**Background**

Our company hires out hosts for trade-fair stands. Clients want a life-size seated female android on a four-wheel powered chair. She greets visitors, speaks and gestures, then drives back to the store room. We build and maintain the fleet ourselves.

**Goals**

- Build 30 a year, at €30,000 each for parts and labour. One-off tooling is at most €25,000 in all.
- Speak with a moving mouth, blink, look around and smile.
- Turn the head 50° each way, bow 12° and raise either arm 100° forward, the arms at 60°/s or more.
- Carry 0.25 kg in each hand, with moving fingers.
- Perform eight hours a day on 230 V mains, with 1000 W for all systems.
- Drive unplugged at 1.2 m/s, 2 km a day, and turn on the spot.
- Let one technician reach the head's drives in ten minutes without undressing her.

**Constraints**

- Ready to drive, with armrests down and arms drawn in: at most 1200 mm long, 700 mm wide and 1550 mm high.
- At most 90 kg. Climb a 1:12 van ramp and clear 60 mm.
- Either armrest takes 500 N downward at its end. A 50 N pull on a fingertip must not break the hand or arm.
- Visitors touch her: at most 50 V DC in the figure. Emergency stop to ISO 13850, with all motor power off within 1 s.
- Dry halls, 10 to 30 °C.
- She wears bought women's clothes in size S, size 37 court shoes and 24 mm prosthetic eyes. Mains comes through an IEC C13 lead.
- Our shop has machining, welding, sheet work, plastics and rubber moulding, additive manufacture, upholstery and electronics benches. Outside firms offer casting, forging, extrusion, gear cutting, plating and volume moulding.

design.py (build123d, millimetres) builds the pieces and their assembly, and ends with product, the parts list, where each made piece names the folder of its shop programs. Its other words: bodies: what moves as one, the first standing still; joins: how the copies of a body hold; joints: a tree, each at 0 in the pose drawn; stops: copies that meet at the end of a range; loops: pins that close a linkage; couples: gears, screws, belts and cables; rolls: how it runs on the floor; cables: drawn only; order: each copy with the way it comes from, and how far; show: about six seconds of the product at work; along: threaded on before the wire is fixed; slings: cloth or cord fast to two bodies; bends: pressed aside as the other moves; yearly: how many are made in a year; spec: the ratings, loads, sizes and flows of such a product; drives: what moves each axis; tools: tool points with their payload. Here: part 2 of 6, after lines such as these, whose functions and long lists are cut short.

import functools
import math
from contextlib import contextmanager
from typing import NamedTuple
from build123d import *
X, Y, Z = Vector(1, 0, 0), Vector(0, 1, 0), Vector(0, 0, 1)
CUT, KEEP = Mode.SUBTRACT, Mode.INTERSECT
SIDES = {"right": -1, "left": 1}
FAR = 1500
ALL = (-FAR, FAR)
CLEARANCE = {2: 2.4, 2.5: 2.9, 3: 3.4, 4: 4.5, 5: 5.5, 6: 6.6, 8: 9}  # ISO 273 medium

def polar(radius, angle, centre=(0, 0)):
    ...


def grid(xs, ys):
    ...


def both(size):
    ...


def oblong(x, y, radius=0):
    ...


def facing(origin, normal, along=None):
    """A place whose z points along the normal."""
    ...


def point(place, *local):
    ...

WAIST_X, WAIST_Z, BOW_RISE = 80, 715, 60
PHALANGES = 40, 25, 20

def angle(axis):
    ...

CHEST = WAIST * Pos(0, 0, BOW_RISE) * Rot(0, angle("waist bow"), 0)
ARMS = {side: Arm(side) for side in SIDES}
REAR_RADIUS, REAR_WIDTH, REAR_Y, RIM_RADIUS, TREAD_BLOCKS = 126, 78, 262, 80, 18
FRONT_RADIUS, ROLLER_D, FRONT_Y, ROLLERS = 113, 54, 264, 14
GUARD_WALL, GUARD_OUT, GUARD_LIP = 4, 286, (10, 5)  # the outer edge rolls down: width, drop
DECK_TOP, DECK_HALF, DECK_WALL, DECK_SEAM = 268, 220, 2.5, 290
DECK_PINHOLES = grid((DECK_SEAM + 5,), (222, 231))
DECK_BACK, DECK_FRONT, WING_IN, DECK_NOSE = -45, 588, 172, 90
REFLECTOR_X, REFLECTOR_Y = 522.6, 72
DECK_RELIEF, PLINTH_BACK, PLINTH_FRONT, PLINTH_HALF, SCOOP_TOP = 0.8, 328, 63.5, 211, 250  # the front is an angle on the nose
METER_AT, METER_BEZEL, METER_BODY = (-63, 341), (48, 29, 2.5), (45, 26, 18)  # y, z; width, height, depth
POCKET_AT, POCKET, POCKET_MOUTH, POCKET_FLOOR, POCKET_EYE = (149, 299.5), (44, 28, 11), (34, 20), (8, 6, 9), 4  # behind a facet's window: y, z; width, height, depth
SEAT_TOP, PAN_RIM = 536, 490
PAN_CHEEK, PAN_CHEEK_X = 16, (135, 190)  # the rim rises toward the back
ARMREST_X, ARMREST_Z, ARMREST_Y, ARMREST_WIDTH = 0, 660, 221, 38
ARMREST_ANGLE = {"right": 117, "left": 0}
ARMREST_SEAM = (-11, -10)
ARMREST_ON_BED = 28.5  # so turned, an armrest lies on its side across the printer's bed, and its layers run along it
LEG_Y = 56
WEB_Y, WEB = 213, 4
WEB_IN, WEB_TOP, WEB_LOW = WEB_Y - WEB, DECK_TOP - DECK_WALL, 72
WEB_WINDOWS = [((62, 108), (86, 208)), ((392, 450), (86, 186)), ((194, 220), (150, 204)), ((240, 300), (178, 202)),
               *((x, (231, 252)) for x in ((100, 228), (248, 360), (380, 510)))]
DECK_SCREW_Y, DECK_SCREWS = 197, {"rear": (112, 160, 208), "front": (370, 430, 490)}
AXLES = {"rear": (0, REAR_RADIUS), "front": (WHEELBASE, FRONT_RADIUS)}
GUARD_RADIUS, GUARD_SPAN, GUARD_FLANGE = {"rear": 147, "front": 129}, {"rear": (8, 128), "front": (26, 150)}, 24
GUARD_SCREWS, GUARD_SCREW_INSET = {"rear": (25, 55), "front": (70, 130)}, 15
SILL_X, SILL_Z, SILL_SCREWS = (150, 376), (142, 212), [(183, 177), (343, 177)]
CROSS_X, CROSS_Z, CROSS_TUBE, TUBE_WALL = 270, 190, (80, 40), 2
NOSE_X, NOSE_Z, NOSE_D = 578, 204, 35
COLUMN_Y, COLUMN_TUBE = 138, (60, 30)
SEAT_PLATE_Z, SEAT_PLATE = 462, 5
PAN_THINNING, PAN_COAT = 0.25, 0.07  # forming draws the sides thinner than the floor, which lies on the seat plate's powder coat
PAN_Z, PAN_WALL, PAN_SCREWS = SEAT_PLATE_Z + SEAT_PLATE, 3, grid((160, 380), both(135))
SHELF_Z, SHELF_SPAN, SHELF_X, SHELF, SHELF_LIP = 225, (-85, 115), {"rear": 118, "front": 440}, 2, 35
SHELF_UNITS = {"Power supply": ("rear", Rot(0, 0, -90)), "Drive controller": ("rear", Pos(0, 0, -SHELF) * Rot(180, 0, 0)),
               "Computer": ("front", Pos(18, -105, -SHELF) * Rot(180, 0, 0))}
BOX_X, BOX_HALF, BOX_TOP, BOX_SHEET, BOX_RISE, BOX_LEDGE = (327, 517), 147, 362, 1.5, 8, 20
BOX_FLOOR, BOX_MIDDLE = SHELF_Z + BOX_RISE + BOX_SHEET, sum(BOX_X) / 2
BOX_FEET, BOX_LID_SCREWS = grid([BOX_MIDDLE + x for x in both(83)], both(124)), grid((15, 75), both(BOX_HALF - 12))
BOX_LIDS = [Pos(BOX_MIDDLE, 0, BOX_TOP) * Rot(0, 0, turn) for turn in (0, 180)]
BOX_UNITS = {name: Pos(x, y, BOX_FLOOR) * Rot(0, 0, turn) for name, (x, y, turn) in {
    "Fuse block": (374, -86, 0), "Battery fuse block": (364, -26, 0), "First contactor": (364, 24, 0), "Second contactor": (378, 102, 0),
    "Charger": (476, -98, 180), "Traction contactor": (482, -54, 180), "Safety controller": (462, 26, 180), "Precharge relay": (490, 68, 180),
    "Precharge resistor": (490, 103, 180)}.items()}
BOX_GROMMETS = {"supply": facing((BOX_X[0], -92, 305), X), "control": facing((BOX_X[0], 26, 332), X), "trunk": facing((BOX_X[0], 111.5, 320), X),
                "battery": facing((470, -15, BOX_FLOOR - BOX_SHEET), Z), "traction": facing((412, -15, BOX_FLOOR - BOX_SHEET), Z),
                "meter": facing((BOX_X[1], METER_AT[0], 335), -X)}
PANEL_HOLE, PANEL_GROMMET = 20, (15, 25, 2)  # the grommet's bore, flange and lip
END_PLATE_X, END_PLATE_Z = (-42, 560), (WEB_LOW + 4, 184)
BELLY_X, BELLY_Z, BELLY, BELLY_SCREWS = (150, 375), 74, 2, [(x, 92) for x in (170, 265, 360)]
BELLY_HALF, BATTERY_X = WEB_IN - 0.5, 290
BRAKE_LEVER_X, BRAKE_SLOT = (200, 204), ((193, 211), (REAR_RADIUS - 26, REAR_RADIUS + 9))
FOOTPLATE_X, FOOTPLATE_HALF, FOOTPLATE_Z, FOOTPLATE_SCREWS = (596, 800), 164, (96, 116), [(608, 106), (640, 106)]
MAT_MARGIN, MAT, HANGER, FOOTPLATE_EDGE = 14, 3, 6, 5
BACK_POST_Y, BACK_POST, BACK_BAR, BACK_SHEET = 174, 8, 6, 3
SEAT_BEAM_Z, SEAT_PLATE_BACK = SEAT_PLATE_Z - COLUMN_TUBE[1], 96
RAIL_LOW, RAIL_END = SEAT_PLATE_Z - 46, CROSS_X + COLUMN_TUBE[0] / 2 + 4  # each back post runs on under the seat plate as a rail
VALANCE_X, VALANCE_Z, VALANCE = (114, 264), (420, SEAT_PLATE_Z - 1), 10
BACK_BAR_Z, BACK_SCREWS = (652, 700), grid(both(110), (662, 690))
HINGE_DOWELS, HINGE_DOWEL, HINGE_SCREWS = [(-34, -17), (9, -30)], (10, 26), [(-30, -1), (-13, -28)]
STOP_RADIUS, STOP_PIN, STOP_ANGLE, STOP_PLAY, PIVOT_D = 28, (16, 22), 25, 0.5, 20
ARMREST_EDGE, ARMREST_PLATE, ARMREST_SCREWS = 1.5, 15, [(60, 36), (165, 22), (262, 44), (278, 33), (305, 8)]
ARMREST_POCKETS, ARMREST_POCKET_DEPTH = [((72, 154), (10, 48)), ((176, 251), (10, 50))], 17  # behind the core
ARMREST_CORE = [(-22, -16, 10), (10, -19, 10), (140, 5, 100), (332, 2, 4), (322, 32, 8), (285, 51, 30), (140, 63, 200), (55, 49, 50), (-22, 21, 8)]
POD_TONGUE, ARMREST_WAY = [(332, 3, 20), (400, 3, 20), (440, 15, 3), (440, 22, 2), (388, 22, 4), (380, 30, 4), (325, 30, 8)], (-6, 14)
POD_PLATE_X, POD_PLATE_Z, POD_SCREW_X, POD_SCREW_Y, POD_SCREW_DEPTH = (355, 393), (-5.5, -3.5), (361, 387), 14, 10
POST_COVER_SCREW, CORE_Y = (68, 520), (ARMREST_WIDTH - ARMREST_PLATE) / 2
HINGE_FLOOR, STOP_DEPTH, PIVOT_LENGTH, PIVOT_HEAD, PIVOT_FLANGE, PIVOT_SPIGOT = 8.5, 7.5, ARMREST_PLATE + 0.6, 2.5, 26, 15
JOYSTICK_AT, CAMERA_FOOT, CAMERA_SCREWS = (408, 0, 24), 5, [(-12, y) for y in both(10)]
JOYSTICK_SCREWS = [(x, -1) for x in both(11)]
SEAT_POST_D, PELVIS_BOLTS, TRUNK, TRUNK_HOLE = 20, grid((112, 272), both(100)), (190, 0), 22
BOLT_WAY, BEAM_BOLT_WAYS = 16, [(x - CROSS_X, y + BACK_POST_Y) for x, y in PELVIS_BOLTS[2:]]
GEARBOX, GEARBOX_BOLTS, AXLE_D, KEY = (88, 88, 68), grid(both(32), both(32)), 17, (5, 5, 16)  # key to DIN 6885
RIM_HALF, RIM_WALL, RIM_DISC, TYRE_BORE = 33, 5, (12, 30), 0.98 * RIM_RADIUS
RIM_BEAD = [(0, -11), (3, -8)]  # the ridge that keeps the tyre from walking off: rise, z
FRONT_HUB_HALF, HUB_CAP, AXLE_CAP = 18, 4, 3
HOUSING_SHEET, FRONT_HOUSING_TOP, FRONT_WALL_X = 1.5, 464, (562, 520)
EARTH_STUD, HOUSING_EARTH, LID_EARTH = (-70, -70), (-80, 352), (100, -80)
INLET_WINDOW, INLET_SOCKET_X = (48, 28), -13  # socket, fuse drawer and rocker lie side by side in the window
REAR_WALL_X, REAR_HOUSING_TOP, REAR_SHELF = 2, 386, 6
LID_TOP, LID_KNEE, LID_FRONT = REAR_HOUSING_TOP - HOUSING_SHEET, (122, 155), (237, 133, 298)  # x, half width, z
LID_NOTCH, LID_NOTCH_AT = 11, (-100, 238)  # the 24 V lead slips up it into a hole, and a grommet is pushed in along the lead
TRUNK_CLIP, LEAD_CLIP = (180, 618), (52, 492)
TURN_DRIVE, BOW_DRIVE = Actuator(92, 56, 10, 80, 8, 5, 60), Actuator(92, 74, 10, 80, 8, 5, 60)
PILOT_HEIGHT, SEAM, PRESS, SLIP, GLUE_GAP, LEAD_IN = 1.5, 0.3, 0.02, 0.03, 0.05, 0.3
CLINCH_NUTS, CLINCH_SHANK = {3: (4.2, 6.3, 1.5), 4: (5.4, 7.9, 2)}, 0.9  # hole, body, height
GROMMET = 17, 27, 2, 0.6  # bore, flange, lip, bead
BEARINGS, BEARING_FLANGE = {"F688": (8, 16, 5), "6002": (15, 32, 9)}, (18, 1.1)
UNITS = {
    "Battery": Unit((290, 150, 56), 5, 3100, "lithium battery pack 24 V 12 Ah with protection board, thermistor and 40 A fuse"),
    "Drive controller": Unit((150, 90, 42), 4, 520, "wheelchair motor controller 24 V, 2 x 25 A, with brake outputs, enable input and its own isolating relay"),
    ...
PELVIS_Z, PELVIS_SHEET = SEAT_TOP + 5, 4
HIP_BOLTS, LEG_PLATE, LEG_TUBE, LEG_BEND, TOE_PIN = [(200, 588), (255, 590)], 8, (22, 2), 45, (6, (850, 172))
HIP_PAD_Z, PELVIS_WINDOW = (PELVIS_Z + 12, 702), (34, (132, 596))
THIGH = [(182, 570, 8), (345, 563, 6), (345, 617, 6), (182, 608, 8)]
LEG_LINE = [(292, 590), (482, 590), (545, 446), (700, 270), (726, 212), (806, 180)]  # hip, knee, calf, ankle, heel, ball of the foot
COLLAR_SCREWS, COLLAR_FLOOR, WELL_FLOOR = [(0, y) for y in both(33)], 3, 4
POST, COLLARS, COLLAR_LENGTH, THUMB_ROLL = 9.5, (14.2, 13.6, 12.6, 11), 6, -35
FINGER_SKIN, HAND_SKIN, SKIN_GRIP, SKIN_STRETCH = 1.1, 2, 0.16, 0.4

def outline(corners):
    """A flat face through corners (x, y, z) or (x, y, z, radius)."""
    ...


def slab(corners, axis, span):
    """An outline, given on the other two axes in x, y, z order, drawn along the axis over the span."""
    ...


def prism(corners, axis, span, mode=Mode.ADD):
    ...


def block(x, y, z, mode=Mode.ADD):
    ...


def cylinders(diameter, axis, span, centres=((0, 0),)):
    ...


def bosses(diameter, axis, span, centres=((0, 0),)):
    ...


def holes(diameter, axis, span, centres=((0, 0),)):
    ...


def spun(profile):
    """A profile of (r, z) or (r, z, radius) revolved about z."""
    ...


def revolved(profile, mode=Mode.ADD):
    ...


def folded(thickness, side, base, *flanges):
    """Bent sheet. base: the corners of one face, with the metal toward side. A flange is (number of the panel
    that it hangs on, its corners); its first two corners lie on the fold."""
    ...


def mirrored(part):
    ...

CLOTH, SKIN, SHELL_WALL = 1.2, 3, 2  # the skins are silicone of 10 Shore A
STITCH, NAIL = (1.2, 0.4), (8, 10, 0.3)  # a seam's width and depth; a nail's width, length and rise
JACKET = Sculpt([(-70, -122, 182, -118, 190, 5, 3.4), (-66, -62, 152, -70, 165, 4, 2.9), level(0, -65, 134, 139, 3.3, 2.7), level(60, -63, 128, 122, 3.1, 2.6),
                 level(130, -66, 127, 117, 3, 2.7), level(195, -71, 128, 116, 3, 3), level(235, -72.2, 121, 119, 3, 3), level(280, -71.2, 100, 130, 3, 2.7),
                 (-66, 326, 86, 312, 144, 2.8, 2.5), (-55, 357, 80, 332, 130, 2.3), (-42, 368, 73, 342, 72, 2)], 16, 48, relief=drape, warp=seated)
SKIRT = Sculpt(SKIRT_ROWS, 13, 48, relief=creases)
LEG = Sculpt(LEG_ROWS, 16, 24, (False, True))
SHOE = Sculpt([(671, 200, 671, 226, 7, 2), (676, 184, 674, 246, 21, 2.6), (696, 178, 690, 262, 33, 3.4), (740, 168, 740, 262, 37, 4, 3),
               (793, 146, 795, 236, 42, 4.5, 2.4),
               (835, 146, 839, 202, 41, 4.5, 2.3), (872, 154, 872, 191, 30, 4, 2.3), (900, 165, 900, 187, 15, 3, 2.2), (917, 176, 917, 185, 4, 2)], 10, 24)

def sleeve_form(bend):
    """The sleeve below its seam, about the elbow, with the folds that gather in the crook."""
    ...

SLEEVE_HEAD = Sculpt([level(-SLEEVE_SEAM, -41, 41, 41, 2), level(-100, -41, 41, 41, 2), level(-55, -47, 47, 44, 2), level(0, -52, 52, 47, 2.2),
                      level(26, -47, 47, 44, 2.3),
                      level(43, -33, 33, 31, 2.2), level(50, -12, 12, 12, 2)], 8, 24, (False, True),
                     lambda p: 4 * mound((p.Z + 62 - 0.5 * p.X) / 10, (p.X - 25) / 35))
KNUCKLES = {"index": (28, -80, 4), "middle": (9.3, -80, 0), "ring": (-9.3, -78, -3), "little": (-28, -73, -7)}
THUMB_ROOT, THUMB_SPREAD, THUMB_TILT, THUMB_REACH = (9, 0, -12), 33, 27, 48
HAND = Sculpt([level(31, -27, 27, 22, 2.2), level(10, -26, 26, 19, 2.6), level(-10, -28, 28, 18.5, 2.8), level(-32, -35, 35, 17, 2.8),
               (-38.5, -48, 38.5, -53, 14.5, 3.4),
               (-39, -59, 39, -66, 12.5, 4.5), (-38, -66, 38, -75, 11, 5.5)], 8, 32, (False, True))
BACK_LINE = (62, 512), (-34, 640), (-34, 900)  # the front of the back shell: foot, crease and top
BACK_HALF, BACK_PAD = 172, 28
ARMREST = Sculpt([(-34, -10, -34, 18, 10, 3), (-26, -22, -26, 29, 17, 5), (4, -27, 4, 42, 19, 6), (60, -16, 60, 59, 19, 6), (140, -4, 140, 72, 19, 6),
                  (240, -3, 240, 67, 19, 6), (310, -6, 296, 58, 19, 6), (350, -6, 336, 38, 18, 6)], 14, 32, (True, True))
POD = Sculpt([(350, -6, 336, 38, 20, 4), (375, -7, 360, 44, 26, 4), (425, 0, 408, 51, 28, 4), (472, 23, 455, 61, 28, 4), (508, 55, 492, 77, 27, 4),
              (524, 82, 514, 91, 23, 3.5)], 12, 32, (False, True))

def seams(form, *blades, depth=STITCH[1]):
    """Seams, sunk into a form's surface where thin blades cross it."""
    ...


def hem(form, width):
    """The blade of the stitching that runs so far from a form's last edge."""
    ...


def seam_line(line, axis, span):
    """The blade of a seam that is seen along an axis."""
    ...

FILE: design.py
def make_skirt():
    with BuildPart() as skirt:
        add(SKIRT.shell(CLOTH))
        seams(SKIRT, hem(SKIRT, 20), seam_line([(112, 720), (124, 602, 80), (394, 594)], "y", ALL))
        prism(oblong((92, 292), both(118), 12), "z", (SEAT_TOP - 10, SEAT_TOP + 30), CUT)  # opened for the seat adapter
        block((0, 100), both(1), ALL, CUT)  # an open-ended zip from there to the waist lets it past the seat spacers and the leads
    return skirt.part


def make_sleeve(side):
    form = sleeve_form(angle(f"{side} elbow"))
    with BuildPart() as sleeve:
        add(form.shell(CLOTH))
        seams(form, hem(form, 20))
    return sleeve.part


def make_sleeve_head(side):
    with BuildPart() as head:
        add(SLEEVE_HEAD.shell(CLOTH))
        add(ARMS[side].upper.inverse() * CHEST * JACKET.solid(), mode=CUT)  # the armhole seam
    return head.part


def make_leg_skin():
    with BuildPart() as skin:
        add(LEG.shell(SKIN))
        holes(TOE_PIN[0], "y", ALL, TOE_PIN[1:])  # left by the pins that centre the foot in the mould, inside the shoe
    return skin.part


def make_shoe():
    with BuildPart() as shoe:
        add(SHOE.solid())
        seams(SHOE, seam_line([(660, 212), (690, 205), (730, 212)], "y", ALL))  # the heel counter
        prism([(655, 246), (715, 212, 150), (806, 174, 30), (838, 198), (842, 300), (655, 300)], "y", ALL, CUT)  # top line
        loft([outline([(x0, -half, z, half - 1), (x1, -half, z + 2, 2), (x1, half, z + 2, 2), (x0, half, z, half - 1)])
              for x0, x1, half, z in ((688, 718, 14, 152), (679, 726, 20, 190))])  # heel
        add(LEG.solid(SKIN_STRETCH), mode=CUT)
    return shoe.part


def digit_places(side):
    """Each digit's first joint on the hand: the digit hangs along -z and closes toward +y."""
    s = SIDES[side]
    flip = Rot(0, 0, 90 + 90 * s)
    places = {name: Pos(x, 0, z) * Rot(0, -splay, 0) * flip for name, (x, z, splay) in KNUCKLES.items()}
    places["thumb"] = Pos(*THUMB_ROOT) * Rot(0, -THUMB_SPREAD, 0) * Rot(-s * THUMB_TILT, 0, 0) * Pos(0, 0, -THUMB_REACH) * Rot(0, 0, -s * THUMB_ROLL) * flip
    return places


def thenar(side, inset):
    """The ball of the thumb."""
    with BuildPart() as ball:
        revolved([(0, POST + 1 + inset), (COLLARS[1] / 2 + 2.6 - inset, POST + 1 + inset), (15 - inset, THUMB_REACH - 16, 25),
                  (11 - inset, THUMB_REACH - 2 - inset), (0, THUMB_REACH - 2 - inset)])
    return digit_places(side)["thumb"] * ball.part


@functools.cache
def hand_form(side, inset=0):
    with BuildPart() as hand:
        add(HAND.solid(inset))
        add(thenar(side, inset))
    return hand.part


def finger_openings(side):
    return [place * cylinders(COLLARS[name == "thumb"] + 2 * FINGER_SKIN, "z", (0, POST + 6))[0] for name, place in digit_places(side).items()]


@functools.cache
def make_right_hand_skin():
    with BuildPart() as skin:  # the fingers' skins are moulded apart and butt against it
        add(hand_form("right"))
        add(hand_form("right", HAND_SKIN), mode=CUT)
        add(finger_openings("right"), mode=CUT)
    return skin.part


def make_left_hand_skin():
    return mirrored(make_right_hand_skin())


def finger_skin_lines(joint):
    """Inner and outer line of the skin over a finger joint, from the collar before it to the collar after it."""
    top = PHALANGES[joint - 1] / 2 if joint else POST + 3
    near, far = COLLARS[joint] / 2 - SKIN_GRIP, COLLARS[joint + 1] / 2 - SKIN_GRIP
    low = -PHALANGES[joint] / 2

    def line(out):
        upper = [(near + out, top), (near + out, top - COLLAR_LENGTH / 2), (far + out, low + COLLAR_LENGTH / 2)]
        tip = FINGER_SKIN - PHALANGES[joint] - out
        return upper + ([(far + out, low)] if joint < 2 else [(far + out, tip, far + out - 0.8), (0, tip)])

    return line(0), line(FINGER_SKIN)


def make_finger_skin(joint):
    inner, outer = finger_skin_lines(joint)
    with BuildPart() as skin:
        if joint == 2:
            (width, length, rise), radius, tip = NAIL, outer[-2][0], outer[-1][1]
            revolved([(radius - 0.5, tip + 3), (radius + rise, tip + 3), (radius + rise, 0), (radius - 0.5, 0)])
            prism(oblong(both(width / 2), (tip + 1, tip + 1 + length), 3), "y", (0, -FAR), KEEP)  # the nail
        revolved(inner + outer[::-1])
    return skin.part


# ---------------------------------------------------------------- chassis


def guard_screws(axle):
    return [polar(GUARD_RADIUS[axle] - GUARD_SCREW_INSET, turn, AXLES[axle]) for turn in GUARD_SCREWS[axle]]


@functools.cache
def make_right_chassis_side():
    y = -WEB_Y
    web = [(-46, WEB_LOW, 6), (572, WEB_LOW, 6), (572, 165, 10), (614, 190, 10), (566, 249, 10), (524, WEB_TOP), (-30, WEB_TOP), (-36, 196, 6), (-46, 190, 3)]
    with BuildPart() as side:
        folded(WEB, Y, [(c[0], y, *c[1:]) for c in web], (0, [(524, y, WEB_TOP), (-30, y, WEB_TOP), (-30, y + 32, WEB_TOP, 5), (524, y + 32, WEB_TOP, 5)]))
        holes(26, "y", ALL, [AXLES["rear"]])
        holes(CLEARANCE[6], "y", ALL, [(x, REAR_RADIUS + z) for x, z in GEARBOX_BOLTS])
        holes(CLEARANCE[8], "y", ALL, [AXLES["front"]])
        holes(CLEARANCE[3], "y", ALL, SILL_SCREWS)
        holes(CLEARANCE[4], "y", ALL, BELLY_SCREWS)
        prism(oblong(*BRAKE_SLOT, 5), "y", ALL, CUT)  # the brake's lever is pushed down in it to freewheel
        for window in WEB_WINDOWS:
            prism(oblong(*window, 8), "y", ALL, CUT)
        holes(4, "y", ALL, guard_screws("rear") + guard_screws("front"))
        holes(4, "z", ALL, [(x, -DECK_SCREW_Y) for row in DECK_SCREWS.values() for x in row])
    return side.part


def make_left_chassis_side():
    return mirrored(make_right_chassis_side())


def box_tube(size, length):
    with BuildPart() as tube:
        with BuildSketch():
            RectangleRounded(*size, 2 * TUBE_WALL)
            offset(amount=-TUBE_WALL, mode=CUT)
        extrude(amount=length)
    return tube.part


def make_cross_tube():
    return box_tube(CROSS_TUBE, 2 * WEB_IN)


def make_seat_column():
    return box_tube(COLUMN_TUBE, SEAT_BEAM_Z - CROSS_Z - CROSS_TUBE[1] / 2)


def make_seat_beam():
    """It lies across the columns, and takes the rails' moment to them by torsion."""
    with BuildPart() as beam:
        add(box_tube(COLUMN_TUBE, 2 * BACK_POST_Y))
        holes(BOLT_WAY, "y", ALL, BEAM_BOLT_WAYS)  # for the seat spacers' screws and the key
    return beam.part


def make_nose_tube():
    with BuildPart() as tube:
        bosses(NOSE_D, "z", (0, 2 * WEB_IN))
        holes(NOSE_D - 2 * TUBE_WALL, "z", ALL)
    return tube.part


def make_end_plate():
    with BuildPart() as plate:
        block((0, SHELF), both(WEB_IN), END_PLATE_Z)
    return plate.part


def make_equipment_shelf():
    """The rear one is the floor of the mains compartment, and its lip shuts that from behind."""
    back, lip = SHELF_SPAN[0], WEB_IN - 5
    with BuildPart() as shelf:
        folded(SHELF, Z, [(x, y, -SHELF) for x, y, _ in oblong(SHELF_SPAN, both(WEB_IN))],
               (0, [(back, -lip, -SHELF), (back, lip, -SHELF), (back, lip, SHELF_LIP, 4), (back, -lip, SHELF_LIP, 4)]))
        for name, (_, place) in SHELF_UNITS.items():
            holes(CLEARANCE[UNITS[name].thread], "z", ALL, [tuple(point(place, *hole))[:2] for hole in UNITS[name].holes])
        holes(CLEARANCE[4], "z", ALL, [EARTH_STUD, *((SHELF_X["front"] - x, y) for x, y in BOX_FEET)])
        prism(oblong(both(45), both(40), 10), "z", ALL, CUT)
        for y in (*both(172), *both(184), *both(196)):  # air slots
            prism(oblong((-60, 90), (y - 3, y + 3), 2.5), "z", ALL, CUT)
    return shelf.part


def make_footplate_hanger():
    with BuildPart() as hanger:
        prism([(NOSE_X - 12, NOSE_Z), (NOSE_X - 12, FOOTPLATE_Z[0], 14), (652, FOOTPLATE_Z[0], 6), (652, FOOTPLATE_Z[1], 6), (NOSE_X + 24, 128, 14),
               (NOSE_X + 12, 180), (NOSE_X + 12, NOSE_Z)], "y", both(HANGER / 2))
        holes(NOSE_D, "y", ALL, [(NOSE_X, NOSE_Z)])
        holes(CLEARANCE[6], "y", ALL, FOOTPLATE_SCREWS)
    return hanger.part


def symmetric(half):
    """An outline and its mirror image in the second coordinate."""
    return half + [(c[0], -c[1], *c[2:]) for c in half[::-1]]


def make_seat_plate():
    with BuildPart() as plate:
        prism(symmetric([(SEAT_PLATE_BACK, -192, 8), (444, -192, 30)]), "z", (SEAT_PLATE_Z, PAN_Z))
        holes(CLEARANCE[8], "z", ALL, PELVIS_BOLTS)
        holes(5, "z", ALL, PAN_SCREWS)
        for x, half in (((130, 235), 118), ((310, 412), 120)):
            prism(oblong(x, both(half), 15), "z", ALL, CUT)
    return plate.part


def make_back_post():
    """500 N on the pod's end bend it with 230 N m: 150 MPa in the upright, and about 200 MPa in the crook of its knee."""
    with BuildPart() as post:
        prism([(42, RAIL_LOW, 40), (RAIL_END, SEAT_BEAM_Z - 4, 4), (RAIL_END, SEAT_PLATE_Z), (82, SEAT_PLATE_Z, 12), (82, 522, 30), (22, 612, 30), (22, 684, 16),
               (-20, 706, 10), (-50, 706, 5), (-50, 640, 20), (42, 515, 20)], "y", both(BACK_POST / 2))
        holes(4, "y", ALL, [LEAD_CLIP, POST_COVER_SCREW])
        holes(6, "y", ALL, shifted(HINGE_SCREWS, ARMREST_X, ARMREST_Z))
        holes(8, "y", ALL, [(ARMREST_X, ARMREST_Z)])
        holes(HINGE_DOWEL[0] + SLIP, "y", ALL, shifted(HINGE_DOWELS, ARMREST_X, ARMREST_Z))
    return post.part


BACK_BAR_X = BACK_LINE[1][0] - BACK_SHEET


def make_back_bar():
    with BuildPart() as bar:
        block((BACK_BAR_X - BACK_BAR, BACK_BAR_X), both(BACK_POST_Y), BACK_BAR_Z)
        holes(5, "x", ALL, BACK_SCREWS)
        prism(oblong(both(90), (BACK_BAR_Z[0] + 14, BACK_BAR_Z[1] - 14), 8), "x", ALL, CUT)
    return bar.part


BATTERY = Pos(BATTERY_X, 0, BELLY_Z + BELLY) * Rot(0, 0, 90)


def make_belly_tray():
    (back, front), top = BELLY_X, BELLY_Z + 26
    with BuildPart() as tray:
        folded(BELLY, Z, [(x, y, BELLY_Z) for x, y, _ in oblong(BELLY_X, both(BELLY_HALF))],
               *((0, [(back, y, BELLY_Z), (front, y, BELLY_Z), (front, y, top, 4), (back, y, top, 4)]) for y in both(BELLY_HALF)))
        holes(CLINCH_NUTS[4][0], "y", ALL, BELLY_SCREWS)
        holes(CLEARANCE[UNITS["Battery"].thread], "z", ALL, [tuple(point(BATTERY, *hole))[:2] for hole in UNITS["Battery"].holes])
    return tray.part


# ---------------------------------------------------------------- wheels


def make_rear_rim():
    inside = RIM_RADIUS - RIM_WALL
    with BuildPart() as rim:
        revolved([(AXLE_D / 2, RIM_DISC[0]), (inside, RIM_DISC[0]), (inside, -RIM_HALF), (RIM_RADIUS, -RIM_HALF),
                  *symmetric([(RIM_RADIUS + rise, z) for rise, z in RIM_BEAD]), (RIM_RADIUS, RIM_HALF), (inside, RIM_HALF), (inside, RIM_DISC[1]),
                  (AXLE_D / 2, RIM_DISC[1])])
        for turn in range(0, 360, 72):  # five forked spokes
            for window in ([(22, 14), (42, 5), (73, 17), (75, 36), (73, 55), (42, 67), (22, 58)], [(45, 0), (74, -12), (74, 12)]):
                prism([(*polar(radius, turn + spread), 3.5) for radius, spread in window], "z", RIM_DISC, CUT)
        block((0, AXLE_D / 2 + 2.3), both(KEY[0] / 2), ALL, CUT)  # the tyre slips at 22 N m, with 115 MPa on this keyway
    return rim.part


def make_rear_tyre():
    half = REAR_WIDTH / 2
    with BuildPart() as tyre:
        revolved(symmetric([*((TYRE_BORE + rise, z) for rise, z in RIM_BEAD[::-1]), (TYRE_BORE, -RIM_HALF), (RIM_RADIUS + 10, -half, 10),
                            (REAR_RADIUS, -half + 2, 20)]))
        for way in both(1):  # curved tread grooves, staggered from side to side
            groove = slab([(-2, way * 3), (8, way * 15, 12), (8, way * 45), (13, way * 45), (13, way * 13, 16), (4, way * 3)], "x",
                          (REAR_RADIUS - 5, REAR_RADIUS + 5))
            notch = slab([(REAR_RADIUS - 4, way * 22), (REAR_RADIUS - 18, way * 41), (REAR_RADIUS - 4, way * 41)], "y", (8, 13))
            with PolarLocations(0, TREAD_BLOCKS, start_angle=5 * way):
                add(groove.fuse(notch), mode=CUT)
            with PolarLocations(0, TREAD_BLOCKS, start_angle=5 * way + 15):  # a ring in each block
                add(facing((REAR_RADIUS - 4, 0, way * 20), X) * spun(oblong((6, 8.5), (0, 8))), mode=CUT)
    return tyre.part


def make_hub_cap():
    with BuildPart() as cap:
        revolved([(CLEARANCE[8] / 2, 0), (17, 0), (17, 2), (15, HUB_CAP), (CLEARANCE[8] / 2, HUB_CAP)])
    return cap.part


def make_front_axle():
    bore, seat, end = BEARINGS["6002"][0], FRONT_Y - FRONT_HUB_HALF - WEB_Y, FRONT_Y + FRONT_HUB_HALF - WEB_Y
    with BuildPart() as axle:
        revolved([(0, 22), (4, 22), (4, 0), (15, 0), (15, seat - 12), (10, seat - 6), (10, seat), (bore / 2 - 0.01, seat), (bore / 2 - 0.01, end - 0.8),
                  (bore / 2 - 0.5, end - 0.3),
                  (3, end - 0.3), (3, end - 20), (0, end - 20)])
    return axle.part


SPACER_HALF = FRONT_HUB_HALF - BEARINGS["6002"][2]


def make_bearing_spacer():
    """It carries the axle screw's force from one inner ring to the other, past the balls."""
    return make_ring(BEARINGS["6002"][0] + 0.25, 20, 2 * SPACER_HALF)


def make_axle_cap():
    with BuildPart() as cap:
        revolved([(CLEARANCE[6] / 2, 0), (10, 0), (10, 2), (9, AXLE_CAP), (CLEARANCE[6] / 2, AXLE_CAP)])
    return cap.part


ROLLER_CIRCLE = FRONT_RADIUS - ROLLER_D / 2


def make_front_wheel():
    seat, width = BEARINGS["6002"][1] - PRESS, BEARINGS["6002"][2]
    with BuildPart() as wheel:
        revolved(symmetric([(seat / 2 - 2, width - FRONT_HUB_HALF), (seat / 2, width - FRONT_HUB_HALF), (seat / 2, -FRONT_HUB_HALF), (24, -FRONT_HUB_HALF),
                            (30, -12), (48, -12), (52, -20), (58, -20)]))
        with PolarLocations(0, ROLLERS, start_angle=180 / ROLLERS):  # carriers between the rollers
            add(slab(symmetric([(56, -0.4), (ROLLER_CIRCLE - 12, -0.4), (ROLLER_CIRCLE + 6, -4.5)]), "z", both(6)))
    return wheel.part


def make_front_roller():
    """A ribbed barrel whose crown follows the wheel's circle."""
    profile = [(0, -16), (12, -16)]
    for middle in (-11.1, -3.7, 3.7, 11.1):
        top = round(math.sqrt(FRONT_RADIUS ** 2 - middle ** 2) - ROLLER_CIRCLE, 1)
        profile += [(top - 5, middle - 2.2), (top, middle - 2), (top, middle + 2), (top - 5, middle + 2.2)]
    with BuildPart() as roller:
        revolved(profile + [(12, 16), (0, 16)])
    return roller.part


def sector(inner, outer, span, y):
    """A face between two arcs in the plane at y."""
    def spot(radius, turn):
        x, z = polar(radius, turn)
        return x, y, z

    arcs = [Edge.make_three_point_arc(*(spot(radius, turn) for turn in (span[0], sum(span) / 2, span[1]))) for radius in (inner, outer)]
    return Face(Wire(arcs + [Edge.make_line(spot(inner, turn), spot(outer, turn)) for turn in span]))


def guard_lean(axle):
    return 90 - sum(GUARD_SPAN[axle]) / 2


def make_guard(axle, side):
    """About its axle, with its middle straight up."""
    s, radius, lean = SIDES[side], GUARD_RADIUS[axle], guard_lean(axle)
    span = [end + lean for end in GUARD_SPAN[axle]]
    width, drop = GUARD_LIP
    outer, inner = ([(radius - inset, WEB_Y), (radius - inset, GUARD_OUT - width, 30 - inset), (radius - inset - drop, GUARD_OUT, 1)] for inset in (0, GUARD_WALL))
    with BuildPart() as guard:
        extrude(sector(radius - GUARD_FLANGE, radius + 1, span, s * WEB_Y), GUARD_OUT - WEB_Y, dir=Y * s)
        fillet([edge for edge in guard.edges().filter_by(GeomType.LINE) if abs(edge.center().Y) > GUARD_OUT - 1], 14)
        add(facing((0, 0, 0), Y * s) * spun(outer + inner[::-1]), mode=KEEP)
        extrude(sector(radius - GUARD_FLANGE, radius, span, s * WEB_Y), GUARD_WALL, dir=Y * s)
        holes(CLEARANCE[4], "y", ALL, [polar(radius - GUARD_SCREW_INSET, turn + lean) for turn in GUARD_SCREWS[axle]])
    return guard.part


# ---------------------------------------------------------------- covers, housings and footplate


def deck_form(inset):
    """The right half of the deck with its wing beside the front wheel."""
    top, low = DECK_TOP - inset, 150 - inset
    with BuildPart() as deck:
        prism([(DECK_BACK + inset, low), (DECK_BACK + inset, top, 16 - inset), (572 - inset / 2, top, DECK_NOSE - inset), (647 - inset / 2, low)], "y",
              (inset - DECK_HALF, inset - 0.25))
        fillet([edge for edge in deck.faces().sort_by(Axis.Y)[0].edges() if edge.center().Z > low + 1], 10 - inset)
        prism([(DECK_FRONT - 40, top + 8), (DECK_FRONT - inset, top - 16, 8), (DECK_FRONT - inset, 100), (700, 100), (700, top + 8)], "y",
              both(WING_IN + inset), CUT)
    return deck.part


def deck_relief():
    """The groove round the front housing's plinth, and the scoop over the sill."""
    middle, front = sum(SILL_X) / 2, polar(DECK_NOSE + 1, PLINTH_FRONT, (REFLECTOR_X, DECK_TOP - DECK_NOSE))
    with BuildPart() as relief:
        for inset, mode in ((0, Mode.ADD), (2, CUT)):
            prism(oblong((PLINTH_BACK + inset, FAR), both(PLINTH_HALF - inset), 12 - inset), "z", (SCOOP_TOP - 10, FAR), mode)
        block((front[0] - 1, FAR), ALL, ALL, CUT)
        prism([(SILL_X[0] - 16, 190), (middle, SCOOP_TOP, 190), (SILL_X[1] + 16, 190)], "y", (-FAR, -WEB_Y))
        add(deck_form(DECK_RELIEF), mode=CUT)
        bosses(4, "y", both(PLINTH_HALF), [front])
    return relief.part


@functools.cache
def deck_shell():
    with BuildPart() as deck:
        add(deck_form(0))
        add(deck_relief(), mode=CUT)
        add(deck_form(DECK_WALL), mode=CUT)
        for axle, centre in AXLES.items():
            holes(2 * GUARD_RADIUS[axle] + 1, "y", (-FAR, 1 - WEB_Y), [centre])
        prism([(SILL_X[0] - 30, 100), (SILL_X[0] - 1, SILL_Z[1] + 1, 24), (SILL_X[1] + 1, SILL_Z[1] + 1, 24), (SILL_X[1] + 30, 100)], "y", ALL, CUT)
        block((-FAR, 0), ALL, (0, 200), CUT)
        block((-FAR, 60), (-FAR, 1 - WEB_Y), (DECK_TOP - 14, FAR), CUT)
        block((540, DECK_FRONT + 10), both(WING_IN + 10), (0, NOSE_Z + 22), CUT)
        block((DECK_FRONT, FAR), ALL, (0, 166), CUT)
        prism(symmetric([(30, -128, 10), (232, -128, 4), (232, -165, 10), (BOX_X[1] + 8, -165, 16)]), "z", ALL, CUT)
        holes(CLEARANCE[4], "z", ALL, [(x, -DECK_SCREW_Y) for row in DECK_SCREWS.values() for x in row])
    return deck.part


def make_deck_cover(end, side):
    with BuildPart() as cover:
        add(deck_shell())
        block((-FAR, DECK_SEAM - 0.25) if end == "rear" else (DECK_SEAM + 0.25, FAR), ALL, ALL, KEEP)
        if end == "front":
            holes(3, "y", ALL, DECK_PINHOLES)
    return cover.part if side == "right" else mirrored(cover.part)


def make_reflector():
    """Its back follows the deck's nose."""
    with BuildPart() as reflector:
        extrude(sector(DECK_NOSE + 0.1, DECK_NOSE + 4, (52, 62), -12), 24, dir=Y)
    return reflector.part


SILL_CENTRE = sum(SILL_X) / 2, sum(SILL_Z) / 2


def make_sill():
    with BuildPart() as sill:
        with BuildSketch():
            RectangleRounded(SILL_X[1] - SILL_X[0], SILL_Z[1] - SILL_Z[0], 30)
        extrude(amount=20)
        fillet(sill.faces().sort_by(Axis.Z)[-1].edges(), 14)
        holes(2.3, "z", (0, 11), [(x - SILL_CENTRE[0], z - SILL_CENTRE[1]) for x, z in SILL_SCREWS])
    return sill.part


def pierce(panel, axis, windows):
    """Windows cut square through a slanted panel, given as they are seen along an axis."""
    k, origin, normal = "xyz".index(axis), Vector(panel[0][:3]), outline(panel).normal_at()
    for window in windows:
        seen = [Vector(*c[:k], 0, *c[k:2]) for c in window]
        spots = [p + (X, Y, Z)[k] * ((origin - p).dot(normal) / (X, Y, Z)[k].dot(normal)) for p in seen]
        extrude(outline([(*p, c[2]) for p, c in zip(spots, window)]), 2 * HOUSING_SHEET, both=True, mode=CUT)


def meter_place():
    foot, top = (Vector(x, METER_AT[0], z) for x, z in zip(FRONT_WALL_X, (DECK_TOP + HOUSING_SHEET, FRONT_HOUSING_TOP)))
    return facing(foot + (top - foot) * ((METER_AT[1] - foot.Z) / (top.Z - foot.Z)), Y.cross(top - foot), Y)


def front_panels():
    """The corners of the front housing's front, and of the facet and the flank on each side."""
    low, top, (toe, brow) = DECK_TOP + HOUSING_SHEET, FRONT_HOUSING_TOP, FRONT_WALL_X
    front = [(toe, -122, low), (toe, 122, low), (brow, 121, top), (brow, -121, top)]
    flanks = {s: [(538, s * 182, low), (514, s * 136, top), (456, s * 136, top, 4), (335, s * 170.5, low + (top - low) / 4, 4),
                  (335, s * 182, low)] for s in both(1)}
    return front, {s: [*((x, s * y, z) for x, y, z in front[1:3]), flank[1], flank[0]] for s, flank in flanks.items()}, flanks


def pocket_place(s):
    """On the back of a facet, with z inward."""
    facet, seen = front_panels()[1][s], Vector(0, s * POCKET_AT[0], POCKET_AT[1])
    inward = outline(facet).normal_at()
    inward *= -math.copysign(1, inward.X)
    return facing(seen + X * ((Vector(facet[0]) - seen).dot(inward) / inward.X) + inward * HOUSING_SHEET, inward, Z.cross(inward))


def make_facet_pocket():
    *floor, depth = POCKET_FLOOR
    with BuildPart() as pocket:
        with BuildSketch():
            RectangleRounded(*POCKET[:2], 4)
        extrude(amount=POCKET[2])
        for size, z in ((POCKET_MOUTH, 0), (floor, depth)):
            with BuildSketch(Plane.XY.offset(z)):
                RectangleRounded(*size, 1)
        loft(mode=CUT)
        holes(POCKET_EYE, "z", ALL)
    return pocket.part


def make_front_housing():
    (front, facets, flanks), low, top = front_panels(), DECK_TOP + HOUSING_SHEET, FRONT_HOUSING_TOP
    panels = []
    for s, flank in flanks.items():
        panels.append((0, facets[s]))
        panels.append((len(panels), flank))
        panels.append((len(panels), [(335, s * 182, low), (524, s * 182, low), (524, s * 208, low, 6), (335, s * 208, low, 6)]))
    with BuildPart() as housing:
        folded(HOUSING_SHEET, -X, front, *panels)
        for s, flank in flanks.items():
            pierce(facets[s], "x", [[(s * 132, 288, 3), (s * 168, 288, 3), (s * 163, 311, 3), (s * 132, 311, 3)]])
            pierce(flank, "y", [oblong((467 - 8 * k, 486), (446 - 12 * k, 451 - 12 * k), 2) for k in range(6)])
        pierce(front, "x", [oblong((y - 2.5, y + 2.5), (280, 312), 2) for y in range(-104, 105, 16) if abs(y) > 30])
        add([meter_place() * hole for s in both(1)
             for hole in cylinders(2, "z", both(3), grid([s * y - METER_AT[0] for y in (112, 116)], range(84, 115, 6)))], mode=CUT)  # perforations
        add(meter_place() * slab(oblong(*(both(side / 2 + 0.1) for side in METER_BODY[:2]), 0.8), "z", both(3)), mode=CUT)
        pierce(front, "x", [oblong(both(109), (362, top + 60), 45)])  # room for the calves
        holes(CLEARANCE[4], "z", ALL, grid(DECK_SCREWS["front"], both(DECK_SCREW_Y)))
    return housing.part


REAR_UNITS = {"Mains inlet": facing((REAR_WALL_X + HOUSING_SHEET, -105, 305), X, Y), "Key station": facing((REAR_WALL_X, 90, 325), -X, Y)}
STOP_STATION = facing((BACK_BAR_X, -70, 850), -X, -Z)  # behind the backrest, on the joystick's side, at a height to ISO 13850
REAR_SHELF_SCREWS, LID_SCREWS, SHELF_GROOVE = grid((36,), both(130)), grid((52,), both(50)), ((29, 30), both(232))


def make_rear_housing():
    x, low, top = REAR_WALL_X, DECK_TOP + HOUSING_SHEET, REAR_HOUSING_TOP
    panels = [(0, [(x, -144, top), (x, 144, top), (66, 144, top, 4), (66, -144, top, 4)])]
    for s in both(1):
        panels.append((0, [(x, s * 168, low), (x, s * 168, top), (72, s * 168, top), (72, s * 168, low)]))
        panels.append((len(panels), [(72, s * 168, low), (72, s * 168, top), (124, s * 158, top, 4), (228, s * 138, 308, 4), (228, s * 138, low)]))
        panels.append((len(panels), [(85, s * 165.5, low), (228, s * 138, low), (228, s * 208, low, 4), (92, s * 208, low, 4)]))
    with BuildPart() as housing:
        folded(HOUSING_SHEET, X, [(x, y, z) for y, z, _ in oblong(both(168), (low, top))], *panels)
        holes(CLEARANCE[4], "z", ALL, grid(DECK_SCREWS["rear"], both(DECK_SCREW_Y)) + REAR_SHELF_SCREWS + LID_SCREWS)
        for name, place in REAR_UNITS.items():
            holes(CLEARANCE[3], "x", both(10), [tuple(point(place, *hole))[1:] for hole in UNITS[name].holes])
        add(REAR_UNITS["Mains inlet"] * slab(oblong(*(both(side / 2) for side in INLET_WINDOW), 2), "z", both(5)), mode=CUT)
        holes(CLEARANCE[4], "x", both(10), [HOUSING_EARTH])
        for y in range(-50, 41, 15):
            prism(oblong((y - 3, y + 3), (290, 360), 2.5), "x", both(10), CUT)
    return housing.part


def make_mains_lid():
    """It shuts the rear housing over the inlet and the supply's terminals, and stands on the cross tube."""
    (knee, wide), (front, half, eave), foot = LID_KNEE, LID_FRONT, CROSS_Z + CROSS_TUBE[1] / 2
    slope = symmetric([(knee + share * (front - knee), y, LID_TOP + share * (eave - LID_TOP)) for share,
                       y in ((0, wide), (0.03, wide), (0.97, half), (1, half))])
    wall = [(-half, eave), (half, eave), (half, foot, 2), (-half, foot, 2)]
    with BuildPart() as lid:
        folded(HOUSING_SHEET, -Z, [(x, y, LID_TOP, r) for x, y, r in symmetric([(8, -165, 4), (71, -165, 20), (knee - 8, -wide, 0), (knee, -wide, 0)])],
               (0, slope[-1:] + slope[:-1]), (1, [(front, *corner) for corner in wall]))
        prism(strap((LID_NOTCH_AT[0], 0), LID_NOTCH_AT, LID_NOTCH), "x", (front - 3, front + 3), CUT)
        holes(PANEL_HOLE, "x", (front - 3, front + 3), [LID_NOTCH_AT])
        holes(CLINCH_NUTS[4][0], "z", ALL, REAR_SHELF_SCREWS + LID_SCREWS)
        holes(CLEARANCE[4], "z", ALL, [LID_EARTH])
    return lid.part

def make_switchgear_box():
    """It shuts in all that switches or fuses 24 V. The end walls reach out to the side walls, whose ledges carry the lids."""
    (back, front), low, bend = BOX_X, BOX_FLOOR - BOX_SHEET, 5
    floor = [(back, bend), (back + bend, bend), (back + bend, 0), (front - bend, 0), (front - bend, bend), (front, bend)]
    end = [(BOX_HALF - bend, low), (BOX_HALF - bend, low + 6), (BOX_HALF, low + 10), (BOX_HALF, BOX_TOP)]
    side = [(bend, low), (bend, low + 6), (BOX_SHEET + 0.5, low + 8), (BOX_SHEET + 0.5, BOX_TOP)]
    panels = [(0, [(x, -end[0][0], low), *((x, y, z) for y, z in end), *((x, -y, z) for y, z in end[:0:-1])]) for x in BOX_X]
    for y in both(BOX_HALF):
        wall = [(back + bend, y, low), *((front - inset, y, z) for inset, z in side), *((back + inset, y, z) for inset, z in side[:0:-1])]
        panels.append((0, wall))
        panels.append((len(panels), [*wall[4:6], *((x, y - math.copysign(BOX_LEDGE, y), z, 3) for x, _, z in wall[5:3:-1])]))
    with BuildPart() as box:
        folded(BOX_SHEET, Z, symmetric([(x, inset - BOX_HALF, low) for x, inset in floor]), *panels)
        holes(CLINCH_NUTS[4][0], "z", (low, BOX_FLOOR), BOX_FEET)
        holes(CLINCH_NUTS[4][0], "z", (BOX_TOP - BOX_SHEET, BOX_TOP), [tuple(point(lid, *spot))[:2] for lid in BOX_LIDS for spot in BOX_LID_SCREWS])
        for name, place in BOX_UNITS.items():
            holes(CLEARANCE[UNITS[name].thread], "z", (low, BOX_FLOOR), [tuple(point(place, *hole))[:2] for hole in UNITS[name].holes])
        add([place * cylinders(PANEL_HOLE, "z", (0, BOX_SHEET))[0] for place in BOX_GROMMETS.values()], mode=CUT)
    return box.part


def make_switchgear_lid():
    """Half of the top, so narrow that it comes out sideways under the seat; the fuses lie under the rear one."""
    edge, half, top = BOX_X[1] - BOX_MIDDLE + BOX_SHEET + 2, BOX_HALF + 2, BOX_SHEET
    with BuildPart() as lid:
        folded(BOX_SHEET, -Z, [(x, y, top) for x, y, _ in oblong((0.2, edge), both(half))],
               (0, [(edge, -half, top), (edge, half, top), (edge, half, -10, 3), (edge, -half, -10, 3)]))  # drip edge
        holes(CLEARANCE[4], "z", ALL, BOX_LID_SCREWS)
    return lid.part


def make_rear_shelf():
    with BuildPart() as shelf:
        prism(symmetric([(6, -246, 4), (88, -214, 10)]), "z", (REAR_HOUSING_TOP, REAR_HOUSING_TOP + REAR_SHELF))
        holes(CLEARANCE[4], "z", ALL, REAR_SHELF_SCREWS)
        holes(9, "z", ALL, LID_SCREWS)  # room for their heads
        block(*SHELF_GROOVE, (REAR_HOUSING_TOP + REAR_SHELF - SEAM, FAR), CUT)
    return shelf.part


def footplate_plan(inset):
    return symmetric([(FOOTPLATE_X[0] + inset, inset - FOOTPLATE_HALF, 6), (FOOTPLATE_X[1] - inset, inset - FOOTPLATE_HALF, 55 - inset)])


def make_footplate():
    low, top = FOOTPLATE_Z
    with BuildPart() as plate:
        prism(footplate_plan(0), "z", FOOTPLATE_Z)
        fillet(plate.faces().sort_by(Axis.Z)[-1].edges(), FOOTPLATE_EDGE)
        prism(footplate_plan(MAT_MARGIN), "z", (top - 2, top), CUT)
        for y in ((-140, -52), both(44), (52, 140)):
            prism(oblong((FOOTPLATE_X[0] + 14, FOOTPLATE_X[1] - 24), y, 24), "z", (low, top - 7), CUT)
        for s in both(1):
            holes(6, "y", (s * FOOTPLATE_HALF, s * (FOOTPLATE_HALF - 16)), FOOTPLATE_SCREWS)
    return plate.part


def make_foot_mat():
    with BuildPart() as mat:
        prism(footplate_plan(MAT_MARGIN + 0.5), "z", (FOOTPLATE_Z[1] - 2, FOOTPLATE_Z[1] - 2 + MAT))
    return mat.part


# ---------------------------------------------------------------- seat, backrest and armrests


def seat_plan(z, inset):
    half = [(86 + inset, inset - 212, 44 - inset), (476 - inset, inset - 212, 48 - inset), (476 - inset, -140 - inset / 4, 48 - inset),
            (454 - inset, -100 - inset / 4, 20 + inset)]
    return outline([(x, y, z, radius) for x, y, radius in symmetric(half)])


def pan_form(inset, above=0, thinner=0):
    """The seat pan's dish; its sides lean out one in eight."""
    depth = PAN_RIM - PAN_Z - inset
    with BuildPart() as dish:
        loft([seat_plan(PAN_RIM - depth, inset + thinner + depth / 8), seat_plan(PAN_RIM + above, inset + thinner - above / 8)], ruled=True)
        fillet(dish.faces().sort_by(Axis.Z)[0].edges(), 9 - inset)
    return dish.part


def make_seat_pan():
    (high, low), top = PAN_CHEEK_X, PAN_RIM + PAN_CHEEK
    with BuildPart() as pan:
        add(pan_form(PAN_COAT, PAN_CHEEK, PAN_THINNING))
        add(pan_form(PAN_WALL, PAN_CHEEK + 4), mode=CUT)
        prism([(high, top), (low, PAN_RIM), (FAR, PAN_RIM), (FAR, top)], "y", ALL, CUT)
        holes(SEAT_POST_D + 2, "z", ALL, PELVIS_BOLTS)
        holes(TRUNK_HOLE, "z", ALL, [TRUNK])
        holes(CLEARANCE[5], "z", ALL, PAN_SCREWS)
    return pan.part


def make_valance():
    """The white cover on a rail, under the seat pan."""
    with BuildPart() as cover:
        with BuildSketch():
            RectangleRounded(VALANCE_X[1] - VALANCE_X[0], VALANCE_Z[1] - VALANCE_Z[0], 8)
        extrude(amount=VALANCE)
        fillet(cover.faces().sort_by(Axis.Z)[-1].edges(), 4)
    return cover.part


def make_seat_cushion():
    floor = PAN_Z + PAN_WALL
    with BuildPart() as cushion:
        loft([seat_plan(floor, 12), seat_plan(PAN_RIM, 4), seat_plan(SEAT_TOP, 11)], ruled=True)
        fillet(cushion.faces().sort_by(Axis.Z)[-1].edges(), 28)
        extrude(seat_plan(SEAT_TOP - 2, 40) - seat_plan(SEAT_TOP - 2, 42), 2, dir=Z, mode=CUT)  # the cover's seam
        holes(SEAT_POST_D + 2, "z", ALL, PELVIS_BOLTS)
        holes(GROMMET[1] + 3, "z", ALL, [TRUNK])
        holes(12, "z", (floor, floor + 4), PAN_SCREWS)
    return cushion.part


STOP_STATION_SCREWS = [tuple(point(STOP_STATION, *hole))[1:] for hole in UNITS["Stop station"].holes]


def make_back_shell():
    (foot_x, foot_z), (x, crease), (_, top) = BACK_LINE
    with BuildPart() as shell:
        folded(BACK_SHEET, -X, [(x, -BACK_HALF, crease), (x, BACK_HALF, crease), (x, BACK_HALF, top, 48), (x, -BACK_HALF, top, 48)],
               (0, [(x, -BACK_HALF, crease), (x, BACK_HALF, crease), (foot_x, BACK_HALF, foot_z, 10), (foot_x, -BACK_HALF, foot_z, 10)]))
        holes(CLEARANCE[5], "x", ALL, BACK_SCREWS)
        holes(CLEARANCE[3], "x", ALL, STOP_STATION_SCREWS)
    return shell.part


def make_back_cushion():
    (foot_x, foot_z), (x, crease), (_, top) = BACK_LINE
    half = BACK_HALF - 4
    with BuildPart() as cushion:
        prism([*BACK_LINE, (x + BACK_PAD, top), (x + BACK_PAD, crease, 80), (foot_x + 20, foot_z)], "y", both(BACK_HALF))
        prism([(-half, foot_z + 12), (half, foot_z + 12), (half, top - 4, 44), (-half, top - 4, 44)], "x", ALL, KEEP)
        front = [edge for face in cushion.faces() if face.normal_at().X > 0.5 for edge in face.edges()]
        fillet([edge for edge in front if front.count(edge) == 1 and edge.center().Z > foot_z + 13], 14)
        holes(12, "x", (x, x + 4), BACK_SCREWS + STOP_STATION_SCREWS)
    return cushion.part


def make_post_cover(side):
    with BuildPart() as cover:
        prism([(84, 512, 6), (74, 540, 20), (42, 580, 30), (0, 612, 6), (-30, 606, 6), (52, 506, 10)], "y",
              (-BACK_POST_Y - BACK_POST, -BACK_POST_Y - BACK_POST - 10))
        fillet(cover.faces().sort_by(Axis.Y)[0].edges(), 4)
        holes(CLEARANCE[4], "y", ALL, [POST_COVER_SCREW])
        holes(8.5, "y", (-FAR, -BACK_POST_Y - BACK_POST - WELL_FLOOR), [POST_COVER_SCREW])
    return cover.part if side == "right" else mirrored(cover.part)


HINGE_Y = BACK_POST_Y + BACK_POST, ARMREST_Y - ARMREST_WIDTH / 2 - 0.3


def make_hinge_block(side):
    """Two dowels take the armrest's 260 N m into the post, with 5.8 kN and 74 MPa of shear each; the screws only hold the block on."""
    s, short = SIDES[side], math.degrees(STOP_PLAY / STOP_RADIUS)
    inner, outer = (s * y for y in HINGE_Y)
    swing = STOP_ANGLE + short, STOP_ANGLE + ARMREST_ANGLE["right"] - short
    with BuildPart() as hinge:
        prism([(-46, -28, 10), (-26, -42, 10), (24, -42, 10), (40, -6, 20), (40, 40, 38), (-46, 40, 38)], "y", (inner, outer))
        holes(CLEARANCE[8], "y", ALL)
        holes(PIVOT_D, "y", (outer - s * PIVOT_SPIGOT, outer))
        holes(HINGE_DOWEL[0] - PRESS, "y", ALL, HINGE_DOWELS)
        holes(CLEARANCE[6], "y", ALL, HINGE_SCREWS)
        holes(12, "y", (inner + s * HINGE_FLOOR, outer), HINGE_SCREWS)
        with BuildSketch(Plane.XZ.offset(-outer)):  # the track of the stop pin
            SlotArc(Edge.make_circle(STOP_RADIUS, start_angle=swing[0], end_angle=swing[1]), STOP_PIN[0] + 2 * STOP_PLAY)
        extrude(amount=s * STOP_DEPTH, mode=CUT)
    return hinge.part


def make_pivot_sleeve():
    length, top = PIVOT_LENGTH, PIVOT_LENGTH + PIVOT_HEAD
    with BuildPart() as sleeve:
        revolved([(4.25, -PIVOT_SPIGOT), (PIVOT_D / 2 - 0.5, -PIVOT_SPIGOT), (PIVOT_D / 2 - 0.03, 0.5 - PIVOT_SPIGOT), (PIVOT_D / 2 - 0.03, length),
                  (PIVOT_FLANGE / 2, length), (PIVOT_FLANGE / 2, top), (4.25, top)])
    return sleeve.part


def core_outline(side):
    """The right core runs on into the control pod."""
    return ARMREST_CORE[:3] + POD_TONGUE + ARMREST_CORE[5:] if side == "right" else ARMREST_CORE


def core_room(side, play, depth):
    face = ARMREST_WIDTH / 2 - ARMREST_PLATE
    return Solid.extrude(Face(outline([(c[0], face, *c[1:]) for c in core_outline(side)]).outer_wire().offset_2d(play)), Y * depth)


def make_armrest_core(side):
    with BuildPart() as core:
        prism(core_outline(side), "y", both(ARMREST_PLATE / 2))
        holes(PIVOT_D, "y", ALL)
        # 500 N on the pod's end put 9.3 kN on the stop pin: 46 MPa of shear in it, and 215 MPa of bearing at the edge of its seat
        holes(STOP_PIN[0] - PRESS, "y", ALL, [polar(STOP_RADIUS, STOP_ANGLE)])
        holes(CLEARANCE[3], "y", ALL, ARMREST_SCREWS)
        if side == "right":
            holes(3, "z", (0, POD_TONGUE[0][1] + POD_SCREW_DEPTH), grid(POD_SCREW_X, (POD_SCREW_Y - CORE_Y,)))
    return core.part


def end_face(x0, z0, x1, z1, *_):
    return facing(((x0 + x1) / 2, 0, (z0 + z1) / 2), Vector(z1 - z0, 0, x0 - x1), Vector(x1 - x0, 0, z1 - z0))


ARMREST_TIP = end_face(*ARMREST.rows[-1])
ARMREST_DATUM = ARMREST_TIP * Rot(0, ARMREST_ON_BED, 0)


def on_end(part, datum=ARMREST_TIP):
    """The armrest's end face is the datum of the pieces that meet there."""
    with BuildPart() as upright:
        add(datum.inverse() * part)
    return upright.part


def make_armrest(side):
    face = ARMREST_WIDTH / 2 - ARMREST_PLATE
    with BuildPart() as rest:
        add(ARMREST.solid())
        fillet(rest.faces().filter_by(GeomType.PLANE).sort_by(Axis.X)[-1].edges(), ARMREST_EDGE)
        cheek = ARMREST.solid(0.5).intersect(Face(Plane.XZ.offset(-ARMREST_SEAM[0]))).faces()[0]  # the edge of the outer cheek
        add(slab(oblong((-20, 330), ALL), "y", ARMREST_SEAM).cut(Solid.extrude(cheek, Y * ARMREST_WIDTH)).solids(), mode=CUT)
        add(core_room(side, 0.4, ARMREST_PLATE + 2), mode=CUT)
        for x, z in ARMREST_POCKETS:
            prism(oblong(x, z, 6), "y", (face - ARMREST_POCKET_DEPTH, face), CUT)
        holes(PIVOT_FLANGE + 2, "y", (face - PIVOT_HEAD - 1, face))
        holes(16, "y", (face - 8, face))
        holes(2.3, "y", (face - 11, face), ARMREST_SCREWS)
        holes(7, "x", ALL, [ARMREST_WAY])  # cable way
        prism(oblong((312, 322), (-9, 2), 2), "z", (-20, -1), CUT)  # release recess
        holes(5, "y", (-FAR, -13), [(-20, 4)])  # the dimple at the pivot's end
        if side == "left":
            add([ARMREST_TIP * pilot for pilot in cylinders(2.3, "z", (-10, 0), CAMERA_SCREWS)], mode=CUT)
    return on_end(rest.part if side == "right" else mirrored(rest.part), ARMREST_DATUM)


def pod_plate_plan(play=0):
    return oblong((POD_PLATE_X[0] - play, POD_PLATE_X[1] + play), both(POD_SCREW_Y + 4.5 + play), 5)


def make_control_pod():
    seat = POD_PLATE_Z[1]
    with BuildPart() as pod:
        add(POD.solid())
        seams(POD, seam_line([(330, 28), (362, 37), (410, 44), (458, 54), (496, 71), (528, 91)], "y", ALL), depth=0.6)  # the edge of its top cover
        add(core_room("right", 0.2, ARMREST_PLATE + 0.3), mode=CUT)  # the socket for the core's tongue
        block((300, POD_PLATE_X[0]), (POD_SCREW_Y, FAR), (POD_TONGUE[0][1] - 0.2, POD_TONGUE[-1][1] + 0.2), CUT)
        holes(30.4, "z", (JOYSTICK_AT[2], 100), [JOYSTICK_AT[:2]])
        holes(7, "x", (300, JOYSTICK_AT[0]), [ARMREST_WAY])
        holes(11, "z", (8, 100), [(JOYSTICK_AT[0], ARMREST_WAY[0] + 1)])
        holes(CLEARANCE[3], "z", ALL, shifted(JOYSTICK_SCREWS, *JOYSTICK_AT[:2]))
        holes(6.5, "z", (-FAR, JOYSTICK_AT[2] - WELL_FLOOR), shifted(JOYSTICK_SCREWS, *JOYSTICK_AT[:2]))
        prism(pod_plate_plan(0.3), "z", (-FAR, seat), CUT)
        holes(CLEARANCE[3], "z", (seat, POD_TONGUE[0][1]), grid(POD_SCREW_X, (POD_SCREW_Y,)))
        holes(2.3, "z", (seat, seat + 10), grid(POD_SCREW_X, (-POD_SCREW_Y,)))
        prism(oblong((366, 384), (-11, 2), 3), "z", (seat, 19), CUT)  # room for the joystick's plug
        for x in range(428, 449, 5):  # grille
            holes(2.4, "z", (-FAR, (x - 415) / 3), grid((x,), range(-15, 6, 5)))
    return on_end(pod.part)


def make_pod_plate():
    with BuildPart() as plate:
        prism(pod_plate_plan(), "z", POD_PLATE_Z)
        holes(CLEARANCE[3], "z", ALL, grid(POD_SCREW_X, both(POD_SCREW_Y)))
    return plate.part


def make_joystick():
    with BuildPart() as stick:
        revolved([(0, 0), (15, 0), (15, 26), (7, 30), (7, 34), (19, 36, 2), (20, 60, 7), (0, 60)])
        holes(3, "z", (0, 6), JOYSTICK_SCREWS)
    return stick.part


def make_camera():
    """It stands on the armrest's end face, z = 0."""
    with BuildPart() as camera:
        prism(oblong((-20, 16), both(14), 4), "z", (0, CAMERA_FOOT))
        revolved([(0, CAMERA_FOOT), (8, CAMERA_FOOT), (6, 12), (11, 20, 5), (7, 30), (0, 30)])
        bosses(10, "x", (0, 18), [(0, 20)])
        prism(oblong(both(30), (2, 42), 8), "x", (18, 58))
        bosses(22, "z", (42, 48), [(38, 0)])
        holes(CLEARANCE[3], "z", (0, CAMERA_FOOT), CAMERA_SCREWS)
    return camera.part


# ---------------------------------------------------------------- pelvis, legs and torso


def make_seat_spacer():
    length = PELVIS_Z - PAN_Z
    with BuildPart() as spacer:
        bosses(SEAT_POST_D, "z", (0, length))
        chamfer(spacer.edges().filter_by(GeomType.CIRCLE), 0.5)
        for end in ((0, 20), (length - 20, length)):
            holes(8, "z", end)
    return spacer.part


def shifted(spots, x, y):
    return [(a + x, b + y) for a, b in spots]


def make_pelvis():
    top, back, front = WAIST_Z - TURN_DRIVE.length, WAIST_X - 45, WAIST_X + 50
    panels = []
    for s in both(1):
        y = s * LEG_Y
        panels.append((0, [(back, y, top), (front, y, top), (front, y, top - 14), (286, y, 612, 10), (286, y, PELVIS_Z), (98, y, PELVIS_Z),
                           (98, y, PELVIS_Z + 14), (back, y, top - 20)]))
        panels.append((len(panels), [(98, y, PELVIS_Z), (286, y, PELVIS_Z), (286, s * 112, PELVIS_Z, 11), (98, s * 112, PELVIS_Z, 11)]))
    with BuildPart() as pelvis:
        folded(PELVIS_SHEET, -Z, [(x, y, top) for x, y, _ in oblong((back, front), both(LEG_Y))],
               *((parent, [(x, y, z + PELVIS_SHEET * (z == PELVIS_Z), *r) for x, y, z, *r in corners]) for parent, corners in panels))
        holes(CLEARANCE[5], "z", (top - 10, top), shifted(TURN_DRIVE.holes, WAIST_X, 0))
        holes(30, "z", ALL, [(WAIST_X, 0)])
        holes(CLEARANCE[8], "z", ALL, PELVIS_BOLTS)
        holes(CLEARANCE[8], "y", ALL, HIP_BOLTS)
        holes(4, "y", (0, -FAR), [TRUNK_CLIP])
        holes(PELVIS_WINDOW[0], "y", ALL, PELVIS_WINDOW[1:])
    return pelvis.part


def make_thigh_plate():
    with BuildPart() as plate:
        prism(THIGH, "y", both(LEG_PLATE / 2))
        holes(CLEARANCE[8], "y", ALL, HIP_BOLTS)
        block((LEG_LINE[0][0], FAR), ALL, [LEG_LINE[0][1] + z for z in both(LEG_TUBE[0] / 2)], CUT)  # the fork that the tube is welded into
    return plate.part


def leg_rod(diameter):
    (x0, z0), *bends, (x1, z1) = LEG_LINE
    with BuildPart() as rod:
        with BuildLine():
            FilletPolyline((x0, 0, z0), *((x, 0, z) for x, z in bends), (x1, 0, z1), radius=LEG_BEND)
        with BuildSketch(Plane((x0, 0, z0), x_dir=Y, z_dir=X)):
            Circle(diameter / 2)
        sweep()
    return rod.part
